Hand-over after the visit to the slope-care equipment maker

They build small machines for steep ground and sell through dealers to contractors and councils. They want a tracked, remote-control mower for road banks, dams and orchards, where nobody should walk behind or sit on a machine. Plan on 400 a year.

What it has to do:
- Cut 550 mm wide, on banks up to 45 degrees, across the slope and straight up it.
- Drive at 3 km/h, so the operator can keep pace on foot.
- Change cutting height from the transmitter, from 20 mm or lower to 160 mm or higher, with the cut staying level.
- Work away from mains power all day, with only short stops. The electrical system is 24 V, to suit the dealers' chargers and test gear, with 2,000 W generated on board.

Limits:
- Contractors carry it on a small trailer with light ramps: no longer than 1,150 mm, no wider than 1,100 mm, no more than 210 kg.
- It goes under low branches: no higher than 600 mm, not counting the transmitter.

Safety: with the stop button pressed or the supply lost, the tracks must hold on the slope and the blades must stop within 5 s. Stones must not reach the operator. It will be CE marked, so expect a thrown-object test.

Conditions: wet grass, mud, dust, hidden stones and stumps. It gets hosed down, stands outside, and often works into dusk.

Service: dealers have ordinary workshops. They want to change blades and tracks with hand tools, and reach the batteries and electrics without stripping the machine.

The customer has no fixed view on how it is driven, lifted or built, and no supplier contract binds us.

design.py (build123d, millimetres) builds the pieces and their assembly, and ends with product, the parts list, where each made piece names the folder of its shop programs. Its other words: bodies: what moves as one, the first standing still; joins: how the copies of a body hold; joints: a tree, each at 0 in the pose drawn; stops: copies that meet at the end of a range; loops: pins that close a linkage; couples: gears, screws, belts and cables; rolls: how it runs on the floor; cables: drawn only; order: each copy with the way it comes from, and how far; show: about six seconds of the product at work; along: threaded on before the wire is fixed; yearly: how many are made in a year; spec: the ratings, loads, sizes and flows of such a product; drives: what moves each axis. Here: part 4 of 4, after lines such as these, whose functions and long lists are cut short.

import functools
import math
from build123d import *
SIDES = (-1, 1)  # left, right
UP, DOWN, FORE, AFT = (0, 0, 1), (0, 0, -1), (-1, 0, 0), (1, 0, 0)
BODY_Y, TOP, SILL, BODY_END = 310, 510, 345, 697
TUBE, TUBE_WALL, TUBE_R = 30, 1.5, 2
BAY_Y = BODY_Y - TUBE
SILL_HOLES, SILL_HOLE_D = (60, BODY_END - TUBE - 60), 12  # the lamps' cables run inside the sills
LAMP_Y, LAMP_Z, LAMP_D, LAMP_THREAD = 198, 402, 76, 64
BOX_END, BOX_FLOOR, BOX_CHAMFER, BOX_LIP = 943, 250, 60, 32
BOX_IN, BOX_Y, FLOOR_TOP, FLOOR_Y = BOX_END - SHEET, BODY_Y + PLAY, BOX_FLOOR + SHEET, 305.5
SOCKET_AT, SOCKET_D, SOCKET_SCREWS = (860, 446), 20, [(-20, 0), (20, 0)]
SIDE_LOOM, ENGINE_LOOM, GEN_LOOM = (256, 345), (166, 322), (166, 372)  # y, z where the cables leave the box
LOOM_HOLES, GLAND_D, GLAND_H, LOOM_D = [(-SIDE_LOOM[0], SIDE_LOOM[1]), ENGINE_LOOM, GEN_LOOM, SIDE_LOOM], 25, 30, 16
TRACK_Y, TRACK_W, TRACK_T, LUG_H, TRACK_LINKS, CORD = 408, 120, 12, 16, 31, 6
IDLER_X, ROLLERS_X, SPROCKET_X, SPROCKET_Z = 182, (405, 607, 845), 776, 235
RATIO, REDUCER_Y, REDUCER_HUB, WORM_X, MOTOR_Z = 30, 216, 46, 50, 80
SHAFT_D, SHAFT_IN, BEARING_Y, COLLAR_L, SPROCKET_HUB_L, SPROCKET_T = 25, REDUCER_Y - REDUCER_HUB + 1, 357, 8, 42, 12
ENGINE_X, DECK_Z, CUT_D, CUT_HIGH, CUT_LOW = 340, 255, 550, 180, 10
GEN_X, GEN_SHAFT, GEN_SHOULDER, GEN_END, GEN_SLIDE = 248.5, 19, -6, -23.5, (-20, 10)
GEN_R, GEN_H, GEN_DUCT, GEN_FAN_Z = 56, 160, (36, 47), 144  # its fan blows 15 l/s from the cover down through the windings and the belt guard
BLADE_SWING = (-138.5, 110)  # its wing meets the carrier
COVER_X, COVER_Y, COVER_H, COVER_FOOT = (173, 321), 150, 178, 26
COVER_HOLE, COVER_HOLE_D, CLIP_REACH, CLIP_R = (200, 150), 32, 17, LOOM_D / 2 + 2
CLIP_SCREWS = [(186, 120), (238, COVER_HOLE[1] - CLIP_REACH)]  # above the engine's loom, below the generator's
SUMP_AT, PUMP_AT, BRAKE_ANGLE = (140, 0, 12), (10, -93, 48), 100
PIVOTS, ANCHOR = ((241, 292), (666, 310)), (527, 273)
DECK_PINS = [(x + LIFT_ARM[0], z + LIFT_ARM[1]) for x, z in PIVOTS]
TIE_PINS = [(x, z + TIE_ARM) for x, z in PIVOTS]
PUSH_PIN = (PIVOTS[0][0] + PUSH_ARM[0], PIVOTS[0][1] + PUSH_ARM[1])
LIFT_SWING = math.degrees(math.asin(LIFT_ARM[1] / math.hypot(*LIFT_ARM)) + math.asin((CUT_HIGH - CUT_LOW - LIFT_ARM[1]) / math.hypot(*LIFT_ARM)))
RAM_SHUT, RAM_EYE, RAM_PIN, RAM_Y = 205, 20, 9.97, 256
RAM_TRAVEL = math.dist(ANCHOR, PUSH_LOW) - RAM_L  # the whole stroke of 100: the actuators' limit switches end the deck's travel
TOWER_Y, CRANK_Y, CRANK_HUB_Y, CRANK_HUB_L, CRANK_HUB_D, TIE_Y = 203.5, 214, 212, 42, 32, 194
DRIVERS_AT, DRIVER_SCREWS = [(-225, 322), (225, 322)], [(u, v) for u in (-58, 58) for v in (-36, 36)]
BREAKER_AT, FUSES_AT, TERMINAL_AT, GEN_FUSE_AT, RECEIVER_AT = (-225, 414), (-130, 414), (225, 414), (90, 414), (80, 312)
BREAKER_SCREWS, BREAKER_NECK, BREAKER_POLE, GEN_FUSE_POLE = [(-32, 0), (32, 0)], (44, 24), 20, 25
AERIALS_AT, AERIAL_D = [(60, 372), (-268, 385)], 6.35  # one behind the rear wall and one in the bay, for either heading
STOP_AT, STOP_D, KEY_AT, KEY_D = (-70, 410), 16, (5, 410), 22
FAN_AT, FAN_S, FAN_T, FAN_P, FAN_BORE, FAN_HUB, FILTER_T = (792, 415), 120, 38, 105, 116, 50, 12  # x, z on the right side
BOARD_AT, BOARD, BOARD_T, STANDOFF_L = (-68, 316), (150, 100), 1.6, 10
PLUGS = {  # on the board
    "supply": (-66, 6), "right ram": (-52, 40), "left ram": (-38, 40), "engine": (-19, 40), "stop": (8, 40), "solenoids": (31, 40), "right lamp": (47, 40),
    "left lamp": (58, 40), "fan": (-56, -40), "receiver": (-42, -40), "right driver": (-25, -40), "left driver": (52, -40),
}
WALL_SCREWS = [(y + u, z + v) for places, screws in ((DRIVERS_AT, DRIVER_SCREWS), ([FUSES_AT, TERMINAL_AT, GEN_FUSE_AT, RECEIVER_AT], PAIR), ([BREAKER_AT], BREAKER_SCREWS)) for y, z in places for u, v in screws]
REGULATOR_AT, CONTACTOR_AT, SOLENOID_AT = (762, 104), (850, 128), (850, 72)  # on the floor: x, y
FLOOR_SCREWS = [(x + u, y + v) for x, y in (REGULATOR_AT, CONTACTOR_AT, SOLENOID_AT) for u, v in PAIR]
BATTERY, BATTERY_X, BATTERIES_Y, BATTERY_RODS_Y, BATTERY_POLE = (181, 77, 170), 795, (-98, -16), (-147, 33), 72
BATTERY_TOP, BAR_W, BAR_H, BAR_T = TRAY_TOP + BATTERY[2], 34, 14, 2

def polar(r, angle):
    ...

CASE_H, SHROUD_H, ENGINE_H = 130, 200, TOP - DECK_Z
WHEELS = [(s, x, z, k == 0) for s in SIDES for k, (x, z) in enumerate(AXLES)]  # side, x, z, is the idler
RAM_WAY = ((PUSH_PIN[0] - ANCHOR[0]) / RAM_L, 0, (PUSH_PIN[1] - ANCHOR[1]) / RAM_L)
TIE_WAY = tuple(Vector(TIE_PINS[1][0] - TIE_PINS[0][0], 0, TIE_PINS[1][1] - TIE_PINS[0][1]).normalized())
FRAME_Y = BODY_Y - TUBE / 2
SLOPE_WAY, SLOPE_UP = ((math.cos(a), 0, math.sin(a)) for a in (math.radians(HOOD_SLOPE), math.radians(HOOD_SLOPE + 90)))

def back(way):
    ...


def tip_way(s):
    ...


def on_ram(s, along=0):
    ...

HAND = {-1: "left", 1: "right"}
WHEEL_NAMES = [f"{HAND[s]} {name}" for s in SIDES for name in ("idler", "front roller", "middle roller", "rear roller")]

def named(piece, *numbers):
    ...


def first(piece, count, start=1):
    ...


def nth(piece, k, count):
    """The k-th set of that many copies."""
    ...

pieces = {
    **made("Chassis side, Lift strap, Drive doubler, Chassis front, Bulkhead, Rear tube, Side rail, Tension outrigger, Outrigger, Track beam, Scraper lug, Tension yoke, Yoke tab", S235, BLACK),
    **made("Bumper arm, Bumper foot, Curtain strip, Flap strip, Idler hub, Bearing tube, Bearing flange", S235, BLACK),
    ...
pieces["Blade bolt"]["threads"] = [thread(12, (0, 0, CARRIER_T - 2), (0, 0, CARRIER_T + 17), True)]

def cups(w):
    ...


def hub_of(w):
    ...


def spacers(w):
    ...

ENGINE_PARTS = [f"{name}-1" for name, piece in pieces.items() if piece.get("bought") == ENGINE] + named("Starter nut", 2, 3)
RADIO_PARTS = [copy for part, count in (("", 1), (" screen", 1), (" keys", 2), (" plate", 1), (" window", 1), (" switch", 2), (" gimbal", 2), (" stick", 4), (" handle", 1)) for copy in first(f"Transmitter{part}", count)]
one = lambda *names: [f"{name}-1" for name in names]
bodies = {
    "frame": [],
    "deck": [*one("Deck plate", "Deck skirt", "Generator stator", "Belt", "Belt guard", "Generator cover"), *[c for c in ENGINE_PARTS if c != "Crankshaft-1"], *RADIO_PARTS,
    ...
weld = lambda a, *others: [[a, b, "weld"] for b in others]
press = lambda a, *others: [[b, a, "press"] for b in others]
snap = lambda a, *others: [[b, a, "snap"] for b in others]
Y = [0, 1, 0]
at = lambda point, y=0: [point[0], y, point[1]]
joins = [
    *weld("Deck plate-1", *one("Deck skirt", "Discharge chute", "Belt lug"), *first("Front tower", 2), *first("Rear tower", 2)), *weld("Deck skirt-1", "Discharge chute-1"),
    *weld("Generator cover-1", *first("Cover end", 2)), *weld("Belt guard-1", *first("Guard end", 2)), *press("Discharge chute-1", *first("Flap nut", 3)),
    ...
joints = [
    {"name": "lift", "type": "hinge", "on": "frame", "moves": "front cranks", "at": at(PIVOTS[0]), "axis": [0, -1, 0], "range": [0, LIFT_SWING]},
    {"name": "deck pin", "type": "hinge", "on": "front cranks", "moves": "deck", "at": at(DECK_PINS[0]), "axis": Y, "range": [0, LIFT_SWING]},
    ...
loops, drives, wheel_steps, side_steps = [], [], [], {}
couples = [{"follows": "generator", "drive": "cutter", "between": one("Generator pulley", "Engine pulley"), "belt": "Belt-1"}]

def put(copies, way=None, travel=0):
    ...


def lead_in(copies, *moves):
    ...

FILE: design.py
def group(name, steps, way, travel):
    """Builds something aside, then puts it in."""
    return [{"group": name, "steps": steps}, put(f"@{name}", way, travel)]


for w, (s, x, z, idler) in enumerate(WHEELS):
    name, hub, out, inn = WHEEL_NAMES[w], hub_of(w), (0, s, 0), (0, -s, 0)
    outer, inner, washers, nuts = (nth(piece, w, 2) for piece in ("Wheel bearing outer", "Wheel bearing inner", "Axle washer", "Axle nut"))
    joins += weld(hub, *cups(w)) + press(hub, *outer)
    joints.append({"name": name, "type": "hinge", "on": "frame", "moves": name, "at": [x, s * TRACK_Y, z], "axis": [0, -1, 0]})
    couples.append({"follows": name, "drive": f"{HAND[s]} track", "between": [cups(w)[0], f"Sprocket-{w // 4 + 1}"], "belt": f"Track-{w // 4 + 1}"})
    wheel = [put(hub), put(cups(w)[0], out, 40), put(cups(w)[1], inn, 40), put([outer[1], inner[1]], inn, 25), put(f"Bearing sleeve-{w + 1}", out, 100), put([outer[0], inner[0]], out, 25),
             put(spacers(w)[0], out, 20), put(spacers(w)[1], inn, 20)]
    wheel_steps += group(f"{HAND[s]} yoke", [put(f"Tension yoke-{w // 4 + 1}"), put(f"Yoke tab-{w // 4 + 1}", UP, 20)], FORE, 180) * idler + group(name, wheel, FORE if idler else DOWN, 160)
    wheel_steps += [put(f"Axle-{w + 1}", out, 190), put(washers[0], out, 35), put(nuts[0], out, 30), put(washers[1], inn, 35), put(nuts[1], inn, 30)]

for k, s in enumerate(SIDES):
    n, hand, out, inn = k + 1, HAND[s], (0, s, 0), (0, -s, 0)
    c = lambda *names: [f"{name}-{n}" for name in names]  # this side's copy; the front one of a lift piece
    rear = lambda *names: [f"{name}-{n + 2}" for name in names]
    keys, washers, bolts, posts = (nth(piece, k, 2) for piece in ("Key", "Shaft washer", "Shaft bolt", "Post"))
    bodies |= {
        f"{hand} sprocket": [*c("Sprocket", "Sprocket hub", "Drive shaft", "Shaft sleeve", "Drive bearing inner", "Worm wheel"), *keys, *washers, *bolts],
        f"{hand} rotor": c("Motor rotor", "Worm"),
        f"{hand} rear crank": [*c("Rear crank", "Deck stud"), *rear("Crank hub", "Rod end ball", "Tie spacer", "Tie bolt", "Crank nut"), *nth("Crank bush", k + 2, 2)],
        f"{hand} tie rod": [*c("Tie rod", "Rod end", "Tie nut"), *rear("Rod end", "Tie nut")],
        f"{hand} actuator": c("Actuator housing", "Actuator motor"),
        f"{hand} actuator rod": c("Actuator rod"),
    }
    outriggers, anchor_dowel = c("Tension outrigger") + nth("Outrigger", k, 2), f"Post dowel-{n + 4}"
    joins += [
        *weld(*c("Chassis side", "Side rail", "Lift strap", "Drive doubler"), *one("Chassis front", "Bulkhead", "Rear tube")), *weld(*c("Drive doubler"), *one("Bulkhead", "Rear tube")),
        *weld(*c("Side rail"), *outriggers), *weld(*c("Track beam", "Scraper lug"), *outriggers), *weld(*c("Scraper lug"), outriggers[-1]), *press(*c("Chassis side"), *nth("Chassis nut", k, 2)),
        *weld(*c("Tension yoke", "Yoke tab")), *weld(*c("Sprocket hub", "Sprocket")), *weld(*c("Bearing tube", "Bearing flange")), *press(*c("Drive shaft", "Drive bearing inner")),
        *snap(*c("Bearing tube", "Bearing circlip")), *snap(*c("Pivot pin", "Pivot circlip")), *snap(*rear("Pivot pin", "Pivot circlip")),
        *snap(*c("Actuator stud", "Actuator circlip")), *snap(*c("Anchor post"), *rear("Actuator circlip")),
        *press(*c("Pivot pin", "Post dowel")), *press(*rear("Pivot pin", "Post dowel")), *press(*c("Anchor post"), anchor_dowel),
        *weld("Box lid-1", *c("Lid lip")), *press(*c("Lid lip"), *nth("Clinch nut", k + 2, 2)), [*c("Lid gasket", "Lid lip"), "glue"],
        *weld(*c("Front crank", "Crank hub", "Shaft boss", "Actuator stud")), *weld(*c("Rear crank", "Deck stud"), *rear("Crank hub")),
        *press(*c("Crank hub"), *nth("Crank bush", k, 2)), *press(*rear("Crank hub"), *nth("Crank bush", k + 2, 2)), *press(*c("Front tower", "Tower bush")), *press(*c("Rear tower"), *rear("Tower bush")),
        *weld(*c("Nose post", "Slope rail", "Sill rail"), "Hood-1"), *weld(*c("Top rail", "Slope rail", "Front panel", "Rear panel"), *posts, *first("Cross rail", 2)),
        *weld(*c("Sill rail", "Front panel", "Rear panel", "Body tab"), *posts), *weld(*c("Bumper arm", "Bumper foot"), "Bumper-1"),
        *snap(*c("Sill rail"), *nth("Sill grommet", k, 2)),
    ]
    joints += [
        {"name": f"{hand} track", "type": "hinge", "on": "frame", "moves": f"{hand} sprocket", "at": [SPROCKET_X, s * TRACK_Y, SPROCKET_Z], "axis": [0, -1, 0]},
        {"name": f"{hand} motor", "type": "hinge", "on": "frame", "moves": f"{hand} rotor", "at": [SPROCKET_X + WORM_X, s * REDUCER_Y, SPROCKET_Z + MOTOR_Z], "axis": UP},
        {"name": f"{hand} rear crank", "type": "hinge", "on": "frame", "moves": f"{hand} rear crank", "at": at(PIVOTS[1], s * CRANK_Y), "axis": [0, -1, 0]},
        {"name": f"{hand} tie rod", "type": "hinge", "on": "front cranks", "moves": f"{hand} tie rod", "at": at(TIE_PINS[0], s * TIE_Y), "axis": Y},
        {"name": f"{hand} anchor", "type": "hinge", "on": "frame", "moves": f"{hand} actuator", "at": at(ANCHOR, s * RAM_Y), "axis": Y},
        {"name": f"{hand} ram", "type": "slide", "on": f"{hand} actuator", "moves": f"{hand} actuator rod", "at": at(PUSH_PIN, s * RAM_Y), "axis": RAM_WAY, "range": [0, RAM_TRAVEL]},
    ]
    loops += [
        {"between": [f"{hand} rear crank", "deck"], "at": at(DECK_PINS[1], s * TOWER_Y), "axis": Y},
        {"between": [f"{hand} tie rod", f"{hand} rear crank"], "at": at(TIE_PINS[1], s * TIE_Y), "axis": Y},
        {"between": [f"{hand} actuator rod", "front cranks"], "at": at(PUSH_PIN, s * RAM_Y), "axis": Y},
    ]
    couples.append({"follows": f"{hand} motor", "drive": f"{hand} track", "ratio": RATIO, "between": c("Worm", "Worm wheel"), "unit": True})
    drives += [  # 2.55 N m x 30 x 0.75 at 100 rpm, which is 3 km/h; the peak is the driver's 100 A against its 40
        {"joint": f"{hand} track", "by": c("Motor stator", "Motor rotor"), "rated": 57, "peak": 143, "speed": 600, "brake": True},
        {"joint": f"{hand} ram", "by": c("Actuator housing", "Actuator rod"), "rated": 1500, "peak": 1500, "speed": 6, "brake": True},  # what holds it is a self-locking screw
    ]
    for stage, steps in {
        "beams": [put(c("Lift strap", "Drive doubler"), inn, 20), put(c("Side rail"), out, 40), put(outriggers, out, 40), put(c("Track beam"), DOWN, 40), put(c("Scraper lug"), UP, 200)],
        "fittings": [put(nth("Chassis nut", k, 2), inn, 10), put(c("Scraper pin"), UP, 200), put(c("Scraper bolt"), out, 30)],
        "jacks": group(f"{hand} jack screws", [put(nth("Jack screw", k, 2)), put(nth("Jack nut", k, 2), FORE, 60)], AFT, 55),
        "drive": [
            put([*c("Reducer housing", "Reducer flange", "Worm wheel", "Worm"), *[x for piece in ("Reducer bearing", "Reducer seal", "Worm bearing") for x in nth(piece, k, 2)]], UP, 200),
            *group(f"{hand} output", [
                put(c("Bearing tube")), put(c("Bearing flange"), inn, 25), put(c("Drive bearing outer", "Drive bearing inner"), out, 30), put(c("Bearing circlip"), out, 15),
                put(c("Drive shaft"), out, 220), put(c("Shaft sleeve"), inn, 200), put(keys, AFT, 20)], out, 160),
            put(nth("Drive bolt", k, 4), out, 30), put(washers[0], inn, 10), put(bolts[0], inn, 30),
            {"group": f"{hand} sprocket", "steps": [put(c("Sprocket hub")), put(c("Sprocket"), out, 35)]}, lead_in(f"@{hand} sprocket", (0, s * SPROCKET_HUB_L, 0), (0, 0, 200)),
            put(washers[1], out, 10), put(bolts[1], out, 30),
            put(c("Motor stator", "Motor rotor", "Motor brake"), UP, 50), put(nth("Motor bolt", k, 4), UP, 25)],
        "cranks": [
            *group(f"{hand} front crank", [
                put(c("Front crank")), put(c("Crank hub", "Shaft boss", "Actuator stud"), out, 20), put(f"Crank bush-{2 * n - 1}", out, 15), put(f"Crank bush-{2 * n}", inn, 15),
                put(c("Pivot pin"), out, 60), put(c("Post dowel"), out, 15), put(c("Pivot circlip"), inn, 10)], out, 30), put(c("End washer"), out, 10), put(c("End bolt"), out, 20),
            *group(f"{hand} rear crank", [
                put(c("Rear crank")), put(rear("Crank hub"), out, 20), put(c("Deck stud"), inn, 15), put(f"Crank bush-{2 * n + 3}", out, 15), put(f"Crank bush-{2 * n + 4}", inn, 15),
                put(rear("Pivot pin"), out, 60), put(rear("Post dowel"), out, 15), put(rear("Pivot circlip"), inn, 10)], out, 30),
            *group(f"{hand} tie rod", [
                put(c("Tie rod")), put(c("Tie nut"), back(TIE_WAY), 30), put(rear("Tie nut"), TIE_WAY, 30),
                put(c("Rod end", "Rod end ball"), back(TIE_WAY), 20), put(rear("Rod end", "Rod end ball"), TIE_WAY, 20)], UP, 200),
            put(c("Tie spacer") + rear("Tie spacer"), UP, 200), put(c("Tie bolt") + rear("Tie bolt"), inn, 55), put(c("Crank nut") + rear("Crank nut"), out, 20),
            put(c("Actuator housing", "Actuator motor", "Actuator rod"), out, 60), put(c("Actuator circlip"), out, 10), put(c("Anchor post"), out, 40), put(anchor_dowel, out, 15), put(rear("Actuator circlip"), inn, 8)],
        "bumper": [
            lead_in(first("Bumper bolt", 2, 4 * k + 1), (0, s * 25, 0), (0, 0, 250)), lead_in(first("Bumper bolt", 2, 4 * k + 3), (0, s * 25, 0), (0, 0, -150), (-150, 0, 0)),
            lead_in(nth("Bumper nut", k, 2), (0, -s * 12.5, 0), (0, 0, -165), (-150, 0, 0))],
        "lid": [*group(f"{hand} lid lip", [put(c("Lid lip")), put(nth("Clinch nut", k + 2, 2), inn, 10)], DOWN, 20), put(c("Lid gasket"), out, 20)],
        "side frame": [put(c("Sill rail")), put(c("Nose post"), FORE, 20), put(posts, UP, 20), put(c("Slope rail"), SLOPE_UP, 40), put(c("Top rail"), UP, 40),
                       put(c("Front panel", "Rear panel"), out, 20), put(c("Body tab"), DOWN, 20), put(nth("Sill grommet", k, 2), inn, 10)],
    }.items():
        side_steps[stage, s] = steps

stage = lambda name: side_steps[name, -1] + side_steps[name, 1]
LEFT, RIGHT = (0, -1, 0), (0, 1, 0)
order = [
    put("Chassis side-1"), put(one("Chassis front", "Bulkhead", "Rear tube"), RIGHT, 20), put("Chassis side-2", RIGHT, 20), *stage("beams"), *stage("fittings"),
    put("Curtain-1", DOWN, 100), put("Curtain strip-1", AFT, 20), put(first("Curtain bolt", 6), FORE, 25), put(first("Curtain nut", 6), AFT, 15),
    *wheel_steps, *stage("jacks"), *stage("drive"),
    *group("deck", [
        put("Deck plate-1"), put("Deck skirt-1", DOWN, 20), *group("chute", [put("Discharge chute-1"), put(first("Flap nut", 3), FORE, 10)], AFT, 70),
        put(["Belt lug-1", *first("Front tower", 2), *first("Rear tower", 2)], UP, 20), put(named("Tower bush", 1, 3), LEFT, 15), put(named("Tower bush", 2, 4), RIGHT, 15),
        put(first("Deck nut", 4), UP, 10), put(first("Deck nut", 4, 5), DOWN, 10), put("Cross shaft-1", LEFT, 460), *stage("cranks"),
        put("Rear flap-1", AFT, 20), put("Flap strip-1", AFT, 20), put(first("Flap bolt", 3), AFT, 20),
        *group("belt jack", [put("Jack screw-5"), put("Jack nut-5", AFT, 60)], FORE, 45),
        put(ENGINE_PARTS, UP, 220), put(first("Deck bolt", 3), DOWN, 20), put("Tail pipe-1", UP, 30), put("Pipe screw-1", RIGHT, 10), put(one("Generator stator", "Generator rotor"), UP, 260),
        put(["Key-5", "Generator key-1"], AFT, 12), put(one("Engine pulley", "Generator pulley"), DOWN, 70), put("End washer-3", DOWN, 20), put("End bolt-3", DOWN, 30),
        {"put": ["Belt-1"], "in_place": "wound"},  # it is endless, and goes over the pulleys while the generator is slid forward
        put(first("Deck bolt", 4, 4), DOWN, 20),  # tightened once the jack screw has tensioned the belt
        *group("belt guard", [put("Belt guard-1"), put("Guard end-1", FORE, 20), put("Guard end-2", AFT, 20)], DOWN, 90), put(first("Guard bolt", 4), DOWN, 15),
        *group("cutter", [put("Blade carrier-1"), put(first("Blade", 2), DOWN, 30), put(first("Blade bolt", 2), DOWN, 35), put(first("Blade nut", 2), UP, 25), put("Blade hub-1", UP, 20), put(first("Carrier bolt", 2), DOWN, 20)], DOWN, 60),
        put("Cutter bolt-1", DOWN, 35),
        *group("cover", [
            put("Generator cover-1"), put(first("Clinch nut", 2, 11), LEFT, 10), put("Cover end-1", FORE, 20), put("Cover end-2", AFT, 20),
            put(["Grommet-1", *first("Loom clip", 2)], RIGHT, 10), put(first("Clip bolt", 2), RIGHT, 15)], UP, 280), put(first("Guard bolt", 4, 5), UP, 15),
    ], UP, 260),
    put(named("Pivot bolt", 1, 3, 5), LEFT, 25), put(named("Pivot bolt", 2, 4, 6), RIGHT, 25),
    *group("box", [
        put("Box pan-1"), put(first("Battery tray", 2), UP, 220), put(first("Clinch nut", 2, 9), DOWN, 10), put(first("Standoff", 4), AFT, 15), put("Left box side-1", LEFT, 20), put("Right box side-1", RIGHT, 20),
        put(first("Motor driver", 2) + one("Breaker", "Fuse holder", "Terminal block", "Generator fuse", "Receiver"), FORE, 50), lead_in("Control board-1", (-20, 0, 0), (0, 0, 250)), lead_in(first("Board screw", 4), (-36, 0, 0), (0, 0, 250)), put(first("Unit screw", len(WALL_SCREWS)), AFT, 12),
        put(one("Stop button", "Key switch"), AFT, 50), put(one("Stop nut", "Switch nut"), FORE, 50), put("Charging socket-1", LEFT, 30), put(first("Socket screw", 2), LEFT, 15),
        put("Aerial-1", AFT, 15), put("Aerial nut-1", FORE, 15), put("Fan-1", LEFT, 50), put("Fan filter-1", RIGHT, 20), put(first("Fan screw", 4), RIGHT, 25),
        put(one("Regulator", "Contactor", "Starter solenoid"), UP, 280), put(first("Unit screw", len(FLOOR_SCREWS), len(WALL_SCREWS) + 1), DOWN, 12),
    ], UP, 280),
    put(first("Box bolt", 2, 9), LEFT, 15), put(first("Box bolt", 2, 11), RIGHT, 15),
    {"put": first("Drive apron", 2), "in_place": "opened"},  # each is bent open round its reducer
    put(first("Battery", 2), UP, 280), put(first("Battery rod", 2), UP, 280), put("Battery bar-1", UP, 100), put(first("Battery nut", 2), UP, 20),
    *group("body", [
        *side_steps["side frame", -1], put(first("Cross rail", 2), RIGHT, 20), put("Hood-1", RIGHT, 20), *group("right side frame", side_steps["side frame", 1], RIGHT, 30),
        *group("box wall", [put("Box wall-1"), put(first("Clinch nut", 2), RIGHT, 10), put(first("Clinch nut", 2, 3), LEFT, 10)], AFT, 30),
        put(first("Cable gland", 4), AFT, 15), put(first("Gland nut", 4), FORE, 12), lead_in("Aerial-2", (-50, 0, 0), (0, 0, 200)), put("Aerial nut-2", AFT, 40), put("Lid seal-1", UP, 10),
        put(first("Headlamp", 2) + first("Lamp lens", 2), FORE, 40), put(first("Lamp nut", 2), AFT, 35),
    ], UP, 380),
    put(first("Box bolt", 2), LEFT, 15), put(first("Box bolt", 2, 3), RIGHT, 15),
    *group("bumper", [put("Bumper-1"), put(first("Bumper arm", 2), AFT, 20), put("Bumper foot-1", RIGHT, 20), put("Bumper foot-2", LEFT, 20),
                      *[put(f"Bumper plug-{k + 1}", tip_way(s), 20) for k, s in enumerate(SIDES)]], FORE, 100),
    *stage("bumper"),
    *group("lid", [put("Box lid-1"), *stage("lid")], UP, 100),
    put(first("Box bolt", 2, 5), LEFT, 15), put(first("Box bolt", 2, 7), RIGHT, 15),
    {"put": first("Track", 2), "in_place": "wound"},  # each is endless, and is levered on while its idler is slid back
    put(RADIO_PARTS, UP, 100),
]


def cable(d, colour, *route):
    """A cable along straight runs, bent round each corner. A point is on the frame, or (body, point), or (body, point, heading) where a free loop begins or ends."""
    stations = [p if isinstance(p[0], str) else ("frame", p) for p in route]
    points, through = [Vector(station[1]) for station in stations], []
    for k, (body, _, *heading) in enumerate(stations):
        ways = [(b - a).normalized() for a, b in zip(points[max(k - 1, 0):k + 1], points[max(k - 1, 0) + 1:k + 2])]
        if heading or len(ways) == 1:
            through.append((body, points[k], Vector(*heading).normalized() if heading else ways[0]))
        else:
            reach = BEND * d * math.tan(math.radians(ways[0].get_angle(ways[1]) / 2))
            through += [(body, points[k] - ways[0] * reach, ways[0]), (body, points[k] + ways[1] * reach, ways[1])]
    return {"d": d, "finish": f"{colour} rubber", "through": [[body, [round(v, 2) for v in point], [round(v, 3) for v in way]] for body, point, way in through]}


def on_deck(x, y, z, *heading):
    return "deck", (ENGINE_X + x, y, DECK_Z + z), *heading


def plug(name, x):
    """The first two points of a cable that leaves the board and turns at x."""
    y, z = BOARD_AT[0] - PLUGS[name][0], BOARD_AT[1] + PLUGS[name][1]
    return (BOX_END - STANDOFF_L - BOARD_T, y, z), (x, y, z)


BEND = 3.2  # cable diameters
MAIN, CHARGE, POWER, PHASES = 9, 8, 7, 11  # 25 mm2, 16 mm2, 10 mm2, 3 x 6 mm2
POLE_X, POLE_Z, STUD_TOP = BATTERY_X + BATTERY_POLE, BATTERY_TOP + 4, FLOOR_TOP + 66
STUD_X, STUD_Z, DRIVER_TOP, REGULATOR_TOP = BOX_IN - 27, TERMINAL_AT[1], DRIVERS_AT[0][1] + 48, FLOOR_TOP + 40
PLUS, MINUS = ([TERMINAL_AT[0] + s * u for u in (7, 21, 35)] for s in SIDES)
LINE_IN, LINE_OUT = ((CONTACTOR_AT[0] + s * 14, CONTACTOR_AT[1]) for s in SIDES)
START_IN, START_OUT = ((SOLENOID_AT[0] + s * 12, SOLENOID_AT[1]) for s in SIDES)
BREAKER_X, SWITCH_X, FUSE_X, PAST_GLAND = BOX_IN - 47, BOX_END - 36, BOX_IN - 20, BODY_END + GLAND_H + 26
(BREAKER_OUT, BREAKER_IN), (FUSE_OUT, FUSE_IN) = ([at[0] + s * pole for s in SIDES] for at, pole in ((BREAKER_AT, BREAKER_POLE), (GEN_FUSE_AT, GEN_FUSE_POLE)))
TREFOIL = [(-3.6, -2.1), (3.6, -2.1), (0, 4.1)]  # y, z of three leads in one loom


def engine_lead(d, colour, dy, dz, box, engine):
    """From the box through its gland, in a loop that takes the deck's travel, and through a clamp on the cover to the engine."""
    y, z, (u, v) = ENGINE_LOOM[0] + dy, ENGINE_LOOM[1] + dz, CLIP_SCREWS[0]
    clip_y, clip_z = COVER_Y + CLIP_R + dy, v - CLIP_REACH + dz
    return cable(d, colour, *box, (PAST_GLAND, y, z), ("frame", (BODY_END - 9, y, z), FORE), ("frame", (BODY_END - 80, y, z - 40), FORE),
                 on_deck(u + 10, clip_y, clip_z, FORE), on_deck(88, clip_y, clip_z), *[on_deck(*p) for p in engine])


def generator_lead(dy, dz):
    """Out of the cover, through a clamp on it, in a loop that takes the deck's travel, and through a gland to the regulator."""
    y, z, u, v, clip_y = GEN_LOOM[0] + dy, GEN_LOOM[1] + dz, COVER_HOLE[0] - 6 - dy, COVER_HOLE[1] + dz, COVER_Y + CLIP_R + dy
    stator, terminal = polar(GEN_R, 112.5 + dy), (PAST_GLAND + dy, REGULATOR_AT[1] - 10 * (dz > 0))
    return cable(POWER, "black", on_deck(GEN_X + stator[0], stator[1], 122 + dz), on_deck(u, COVER_Y - 24, v), on_deck(u, clip_y, v), on_deck(CLIP_SCREWS[1][0] + 8, clip_y, v, AFT),
                 ("frame", (BODY_END - 56, y + 2, z - 42), AFT), ("frame", (BODY_END - 9, y, z), AFT), (terminal[0], y, z), (*terminal, z), (*terminal, REGULATOR_TOP))


def side_cables(s):
    hand, (y, z), motor_x = HAND[s], SIDE_LOOM, SPROCKET_X + WORM_X
    to_wall = lambda x, dy, dz: [(x, s * 158, z + dz), (PAST_GLAND + dy, s * 158, z + dz), (PAST_GLAND + dy, s * (y + dy), z + dz)]
    to_motor = lambda x, high, r: [(x, s * 283, DRIVER_TOP), (x, s * 283, high), (motor_x + 0.8 * r, s * (REDUCER_Y + 0.6 * r), high)]
    gearbox = on_ram(s) * Pos(-40, 0, 16)
    sill = [(TUBE + x, s * w, SILL + TUBE / 2) for x, w in ((SILL_HOLES[1], BAY_Y - 22), (SILL_HOLES[1], FRAME_Y + 3), (SILL_HOLES[0], FRAME_Y + 3), (SILL_HOLES[0], BAY_Y - 32))]
    return [
        cable(PHASES, "black", *to_motor(905, 410, 45)), cable(5, "grey", *to_motor(920, 432, 45)), cable(4, "black", *to_motor(927, 455, 41)),
        cable(5, "grey", *plug(f"{hand} driver", 912), (912, s * 155, DRIVERS_AT[0][1] - 30)),
        cable(6, "black", *plug(f"{hand} ram", 893), *to_wall(891, -2, -3), ("frame", (PIVOTS[1][0], s * (y - 2), z - 3), FORE), ("frame", (ANCHOR[0] + 75, s * RAM_Y, z - 50), FORE),
              (f"{hand} actuator", tuple(gearbox.position), RAM_WAY)),
        cable(5, "black", *plug(f"{hand} lamp", 894), *[(893, -60, 373), (893, 90, 373)] * (s > 0), *to_wall(891, 2, 3), (BODY_END - 16, s * (y + 2), z + 3), *sill, (TUBE + SILL_HOLES[0], s * (BAY_Y - 32), LAMP_Z), (60, s * LAMP_Y, LAMP_Z), (30, s * LAMP_Y, LAMP_Z)),
    ]


# Rails
#   battery  24 V: two 12 V 20 Ah batteries in series; the regulator charges them at 28 V, 71 A, through its own 100 A fuse and 16 mm2
#   main     24 V, 90 A (200 A for seconds): the battery rail through the 100 A breaker. Opened, it cuts both sources from all below, and the engine stops
#   drive    24 V, 80 A: the main rail through the contactor to the terminal block, with a 50 A fuse for each driver
#   control  24 V, 9 A: the main rail through a 10 A fuse, the key switch and the board's own fuse; 2 x 1.25 mm2, plug "supply"
#   charge   28 V, 4 A: the charging socket through the other 10 A fuse to the main rail
#   safe     24 V, 1.2 A: the control rail through the stop button; it holds the contactor, the flywheel brake's release and the lift, run and start relays
#   logic    5 V, 1 A: the board's converter, for the controller and the receiver
# What is driven or read                by                                 through
#   track motors, 40 A each             their drivers, on the drive rail   3 x 6 mm2; 2 x 10 mm2 to each driver
#   Hall sensors                        their drivers                      5 x 0.25 mm2
#   brakes, 0.5 A, on without power     the drivers' brake outputs         2 x 0.5 mm2
#   speed, direction and enable         the controller                     4 x 0.25 mm2, plugs "left driver", "right driver"
#   lift actuators, 2 A each            relays K1 and K2                   2 x 1 mm2, plugs "left ram", "right ram"; their limit switches are inside
#   ignition stop and choke             relays K3 and K4                   4 x 0.33 mm2, plug "engine"; K3 earths the ignition when it drops
#   flywheel brake, 0.8 A               relay K3, on the safe rail         2 x 0.33 mm2, plug "engine"; it is on without power
#   starter motor, 40 A                 its solenoid, from relay K5        2 x 10 mm2; 2 x 0.5 mm2 to the coil, plug "solenoids"
#   generator, 58 A a phase             the regulator                      3 x 10 mm2
#   headlamps, 0.4 A each               relay K6                           2 x 0.33 mm2, plugs "left lamp", "right lamp"
#   contactor, 0.25 A                   the relay driver, on the safe rail 2 x 0.5 mm2, plug "solenoids"
#   stop button, two break contacts     one feeds the safe rail, one is read by the controller: 4 x 0.33 mm2, plug "stop"
#   fan, 0.4 A                          the control rail                   2 x 0.2 mm2, plug "fan"
#   receiver                            the controller's serial input      3 x 0.25 mm2, plug "receiver"; a coaxial lead to each aerial
# Each job has a plug of its own series or pin count, so none fits another's socket
cables = [
    cable(MAIN, "black", (BATTERY_X - BATTERY_POLE, BATTERIES_Y[0] + 7, POLE_Z + 1), (BATTERY_X - BATTERY_POLE, BATTERIES_Y[1] - 7, POLE_Z + 1)),
    cable(MAIN, "red", (POLE_X, BATTERIES_Y[0] - 7, POLE_Z + 1), (POLE_X, -142, POLE_Z + 1), (BREAKER_X, -178, STUD_Z), (BREAKER_X, BREAKER_IN + 4, STUD_Z)),
    cable(MAIN, "red", (BREAKER_X, BREAKER_OUT, STUD_Z + 4), (BREAKER_X, BREAKER_OUT, 470), (BREAKER_X, -170, 470), (LINE_IN[0], -60, 472), (*LINE_IN, 472), (*LINE_IN, STUD_TOP)),
    cable(MAIN, "red", (*LINE_OUT, STUD_TOP), (*LINE_OUT, STUD_Z), (STUD_X, 160, STUD_Z), (STUD_X, PLUS[2] - 4, STUD_Z)),
    cable(MAIN, "black", (POLE_X, BATTERIES_Y[1] + 7, POLE_Z + 1), (POLE_X, 40, POLE_Z + 1), (STUD_X - 9, 150, 460), (STUD_X, MINUS[2], 460), (STUD_X, MINUS[2], STUD_Z + 4)),
    cable(POWER, "red", (STUD_X, PLUS[1], STUD_Z - 4), (STUD_X, PLUS[1], DRIVER_TOP)),
    cable(POWER, "black", (STUD_X, MINUS[1], STUD_Z - 4), (STUD_X, MINUS[1], DRIVER_TOP)),
    cable(POWER, "red", (STUD_X, PLUS[0], STUD_Z + 4), (STUD_X, PLUS[0], 443), (921, -165, 443), (921, -165, DRIVER_TOP)),
    cable(POWER, "black", (STUD_X, MINUS[0], STUD_Z + 4), (STUD_X, MINUS[0], 451), (930, 150, 445), (930, -174, 445), (930, -174, DRIVER_TOP)),
    cable(CHARGE, "red", (805, 104, REGULATOR_TOP), (805, 104, 378), (STUD_X, FUSE_IN, 378), (STUD_X, FUSE_IN, STUD_Z - 4)),
    cable(CHARGE, "red", (STUD_X - 4, FUSE_OUT, STUD_Z), (892, FUSE_OUT - 18, 434), (892, -72, 434), (POLE_X + 5, BATTERIES_Y[0] + 5, POLE_Z + 1)),
    cable(CHARGE, "black", (785, 86, REGULATOR_TOP), (785, 86, 392), (884, 86, 392), (884, MINUS[1], STUD_Z), (STUD_X - 4, MINUS[1], STUD_Z)),
    cable(POWER, "red", (LINE_IN[0], LINE_IN[1] - 4, STUD_TOP - 4), (START_IN[0], START_IN[1] + 3, STUD_TOP - 4)),
    engine_lead(POWER, "red", *TREFOIL[0], [(*START_OUT, STUD_TOP), (*START_OUT, 348), (780, 104, 322)], [(60, 145, 75), (22, 138, 75)]),
    engine_lead(POWER, "black", *TREFOIL[1], [(POLE_X, BATTERIES_Y[1], POLE_Z + 4), (POLE_X, BATTERIES_Y[1], 462), (800, 70, 455), (788, 142, 326)], [(62, 140, 45), (35, 93, 45)]),
    engine_lead(6, "grey", *TREFOIL[2], [*plug("engine", 905), (903, -16, 366), (898, 112, 364), (790, 112, 345)], [(62, 140, 150), (45.6, 106.7, 150)]),
    cable(4, "black", on_deck(20, -113, 108), on_deck(46, -102, 108), on_deck(46, -102, CASE_H)),
    cable(4, "grey", on_deck(44.2, 104, 150), on_deck(4.3, 102.3, 150)),  # on to the flywheel brake
    cable(8, "black", on_deck(SUMP_AT[0], -22, SUMP_AT[2]), on_deck(SUMP_AT[0], -160, SUMP_AT[2]), on_deck(PUMP_AT[0], -160, PUMP_AT[2]), on_deck(PUMP_AT[0], PUMP_AT[1] - 34, PUMP_AT[2])),  # fuel hose to the pump
    cable(8, "black", on_deck(PUMP_AT[0] - 35, PUMP_AT[1] - 14, PUMP_AT[2]), on_deck(-55, PUMP_AT[1] - 14, PUMP_AT[2]), on_deck(-95, -96, 32), on_deck(-123, -96, 32)),  # and on to the carburettor
    cable(6, "black", on_deck(-205, 45, 150), on_deck(-226, 64, 150), on_deck(-226, 66, 80), on_deck(-226, 43, 80)),  # ignition lead
    *[generator_lead(*offset) for offset in TREFOIL],
    *side_cables(-1), *side_cables(1),
    cable(4.5, "red", (BREAKER_X, BREAKER_OUT, STUD_Z - 4), (BREAKER_X, BREAKER_OUT, 390), (906, -150, 383), (BOX_IN - 10, FUSES_AT[0] - 12, 383), (BOX_IN - 10, FUSES_AT[0] - 12, FUSES_AT[1] - 15)),
    cable(4, "red", (FUSE_X, FUSES_AT[0] + 18, 422), (903, FUSES_AT[0] + 18, 422), (903, KEY_AT[0] - 11, KEY_AT[1] + 1)),
    cable(4, "red", *plug("supply", 912), (SWITCH_X, KEY_AT[0], KEY_AT[1] - 11)),
    cable(4, "black", *plug("supply", 905), (900, 150, 380), (897, MINUS[0], STUD_Z), (STUD_X - 4, MINUS[0], STUD_Z)),
    cable(5, "yellow", *plug("stop", 912), (912, STOP_AT[0], STOP_AT[1] - STOP_D / 2)),
    cable(4, "black", *plug("solenoids", 904), (904, -99, 262), (900, LINE_IN[1], 262), (CONTACTOR_AT[0] + 28, LINE_IN[1], 262)),
    cable(4, "black", *plug("solenoids", 906), (904, -40, 338), (890, START_IN[1], 284), (SOLENOID_AT[0] + 16, START_IN[1], 284)),
    cable(3, "grey", *plug("receiver", 918), (918, 20, RECEIVER_AT[1]), (BOX_IN - 8, 38, RECEIVER_AT[1]), (BOX_IN - 8, RECEIVER_AT[0] - 26, RECEIVER_AT[1])),
    cable(2, "black", (BOX_END - 9, *AERIALS_AT[0]), (924, *AERIALS_AT[0]), (BOX_IN - 8, RECEIVER_AT[0] - 10, 345), (BOX_IN - 8, RECEIVER_AT[0] - 10, RECEIVER_AT[1] + 15)),
    cable(2, "black", (BODY_END + 9, *AERIALS_AT[1]), (722, *AERIALS_AT[1]), (722, -250, 490), (860, 84, 490), (896, 84, 440), (896, 88, 350), (BOX_IN - 8, RECEIVER_AT[0] + 10, 345), (BOX_IN - 8, RECEIVER_AT[0] + 10, RECEIVER_AT[1] + 15)),
    cable(3, "black", *plug("fan", 921), (921, 140, 263), (915, 288, 263), (884, 292, 268), (884, 292, 380), (FAN_AT[0] + FAN_S / 2, 292, 380)),

    cable(3.5, "red", (SOCKET_AT[0] + 3, 20.5 - BOX_Y, SOCKET_AT[1]), (SOCKET_AT[0] + 3, -272, SOCKET_AT[1]), (897, FUSES_AT[0] + 6, SOCKET_AT[1]), (897, FUSES_AT[0] + 6, 408), (FUSE_X, FUSES_AT[0] + 6, 408)),
    cable(3.5, "black", (SOCKET_AT[0] - 3, 20.5 - BOX_Y, SOCKET_AT[1]), (SOCKET_AT[0] - 3, -274, SOCKET_AT[1]), (SOCKET_AT[0] - 3, -274, 385), (915, -250, 385), (915, -250, DRIVER_TOP)),
]

product = {
    "name": "Tracked radio-controlled slope mower",
    "yearly": 400,
    "pieces": pieces,
    "bodies": bodies,
    "joins": joins,
    "joints": joints,
    "loops": loops,
    "couples": couples,
    "drives": [*drives, {"joint": "cutter", "by": one("Engine block", "Crankshaft"), "rated": 12, "peak": 13, "speed": 18000, "brake": True}],
    "rolls": {"along": FORE, "wheels": [[WHEEL_NAMES[w], *cups(w)] for w in (2, 6)], "driven_by": "left middle roller"},
    "stops": [{"joint": f"blade {k} pivot", "at": angle, "between": [f"Blade-{k}", "Blade carrier-1"]} for k in (1, 2) for angle in BLADE_SWING],
    "cables": cables,
    "order": order,
    "show": [
        {"light": True, "seconds": 0.5},
        {"move": {"left ram": 75, "cutter": 720}, "seconds": 1.5},
        {"move": {"left track": 540, "right track": 540, "cutter": 2160}, "seconds": 2, "steady": True},
        {"move": {"left ram": 0, "cutter": 2880}, "seconds": 1.2},
        {"move": {"left track": 270, "right track": 270, "cutter": 3600}, "seconds": 1.2},
    ],
    "spec": {
        "size": [1020, 1000, 510], "grams": 175000, "volts": 24, "watts": 2000,
        "work": [{"drive": "left ram", "by": "motor", "out": "lift", "travel": round(LIFT_SWING - 1), "newtons": 70000, "rated": 1500}],
    },
}
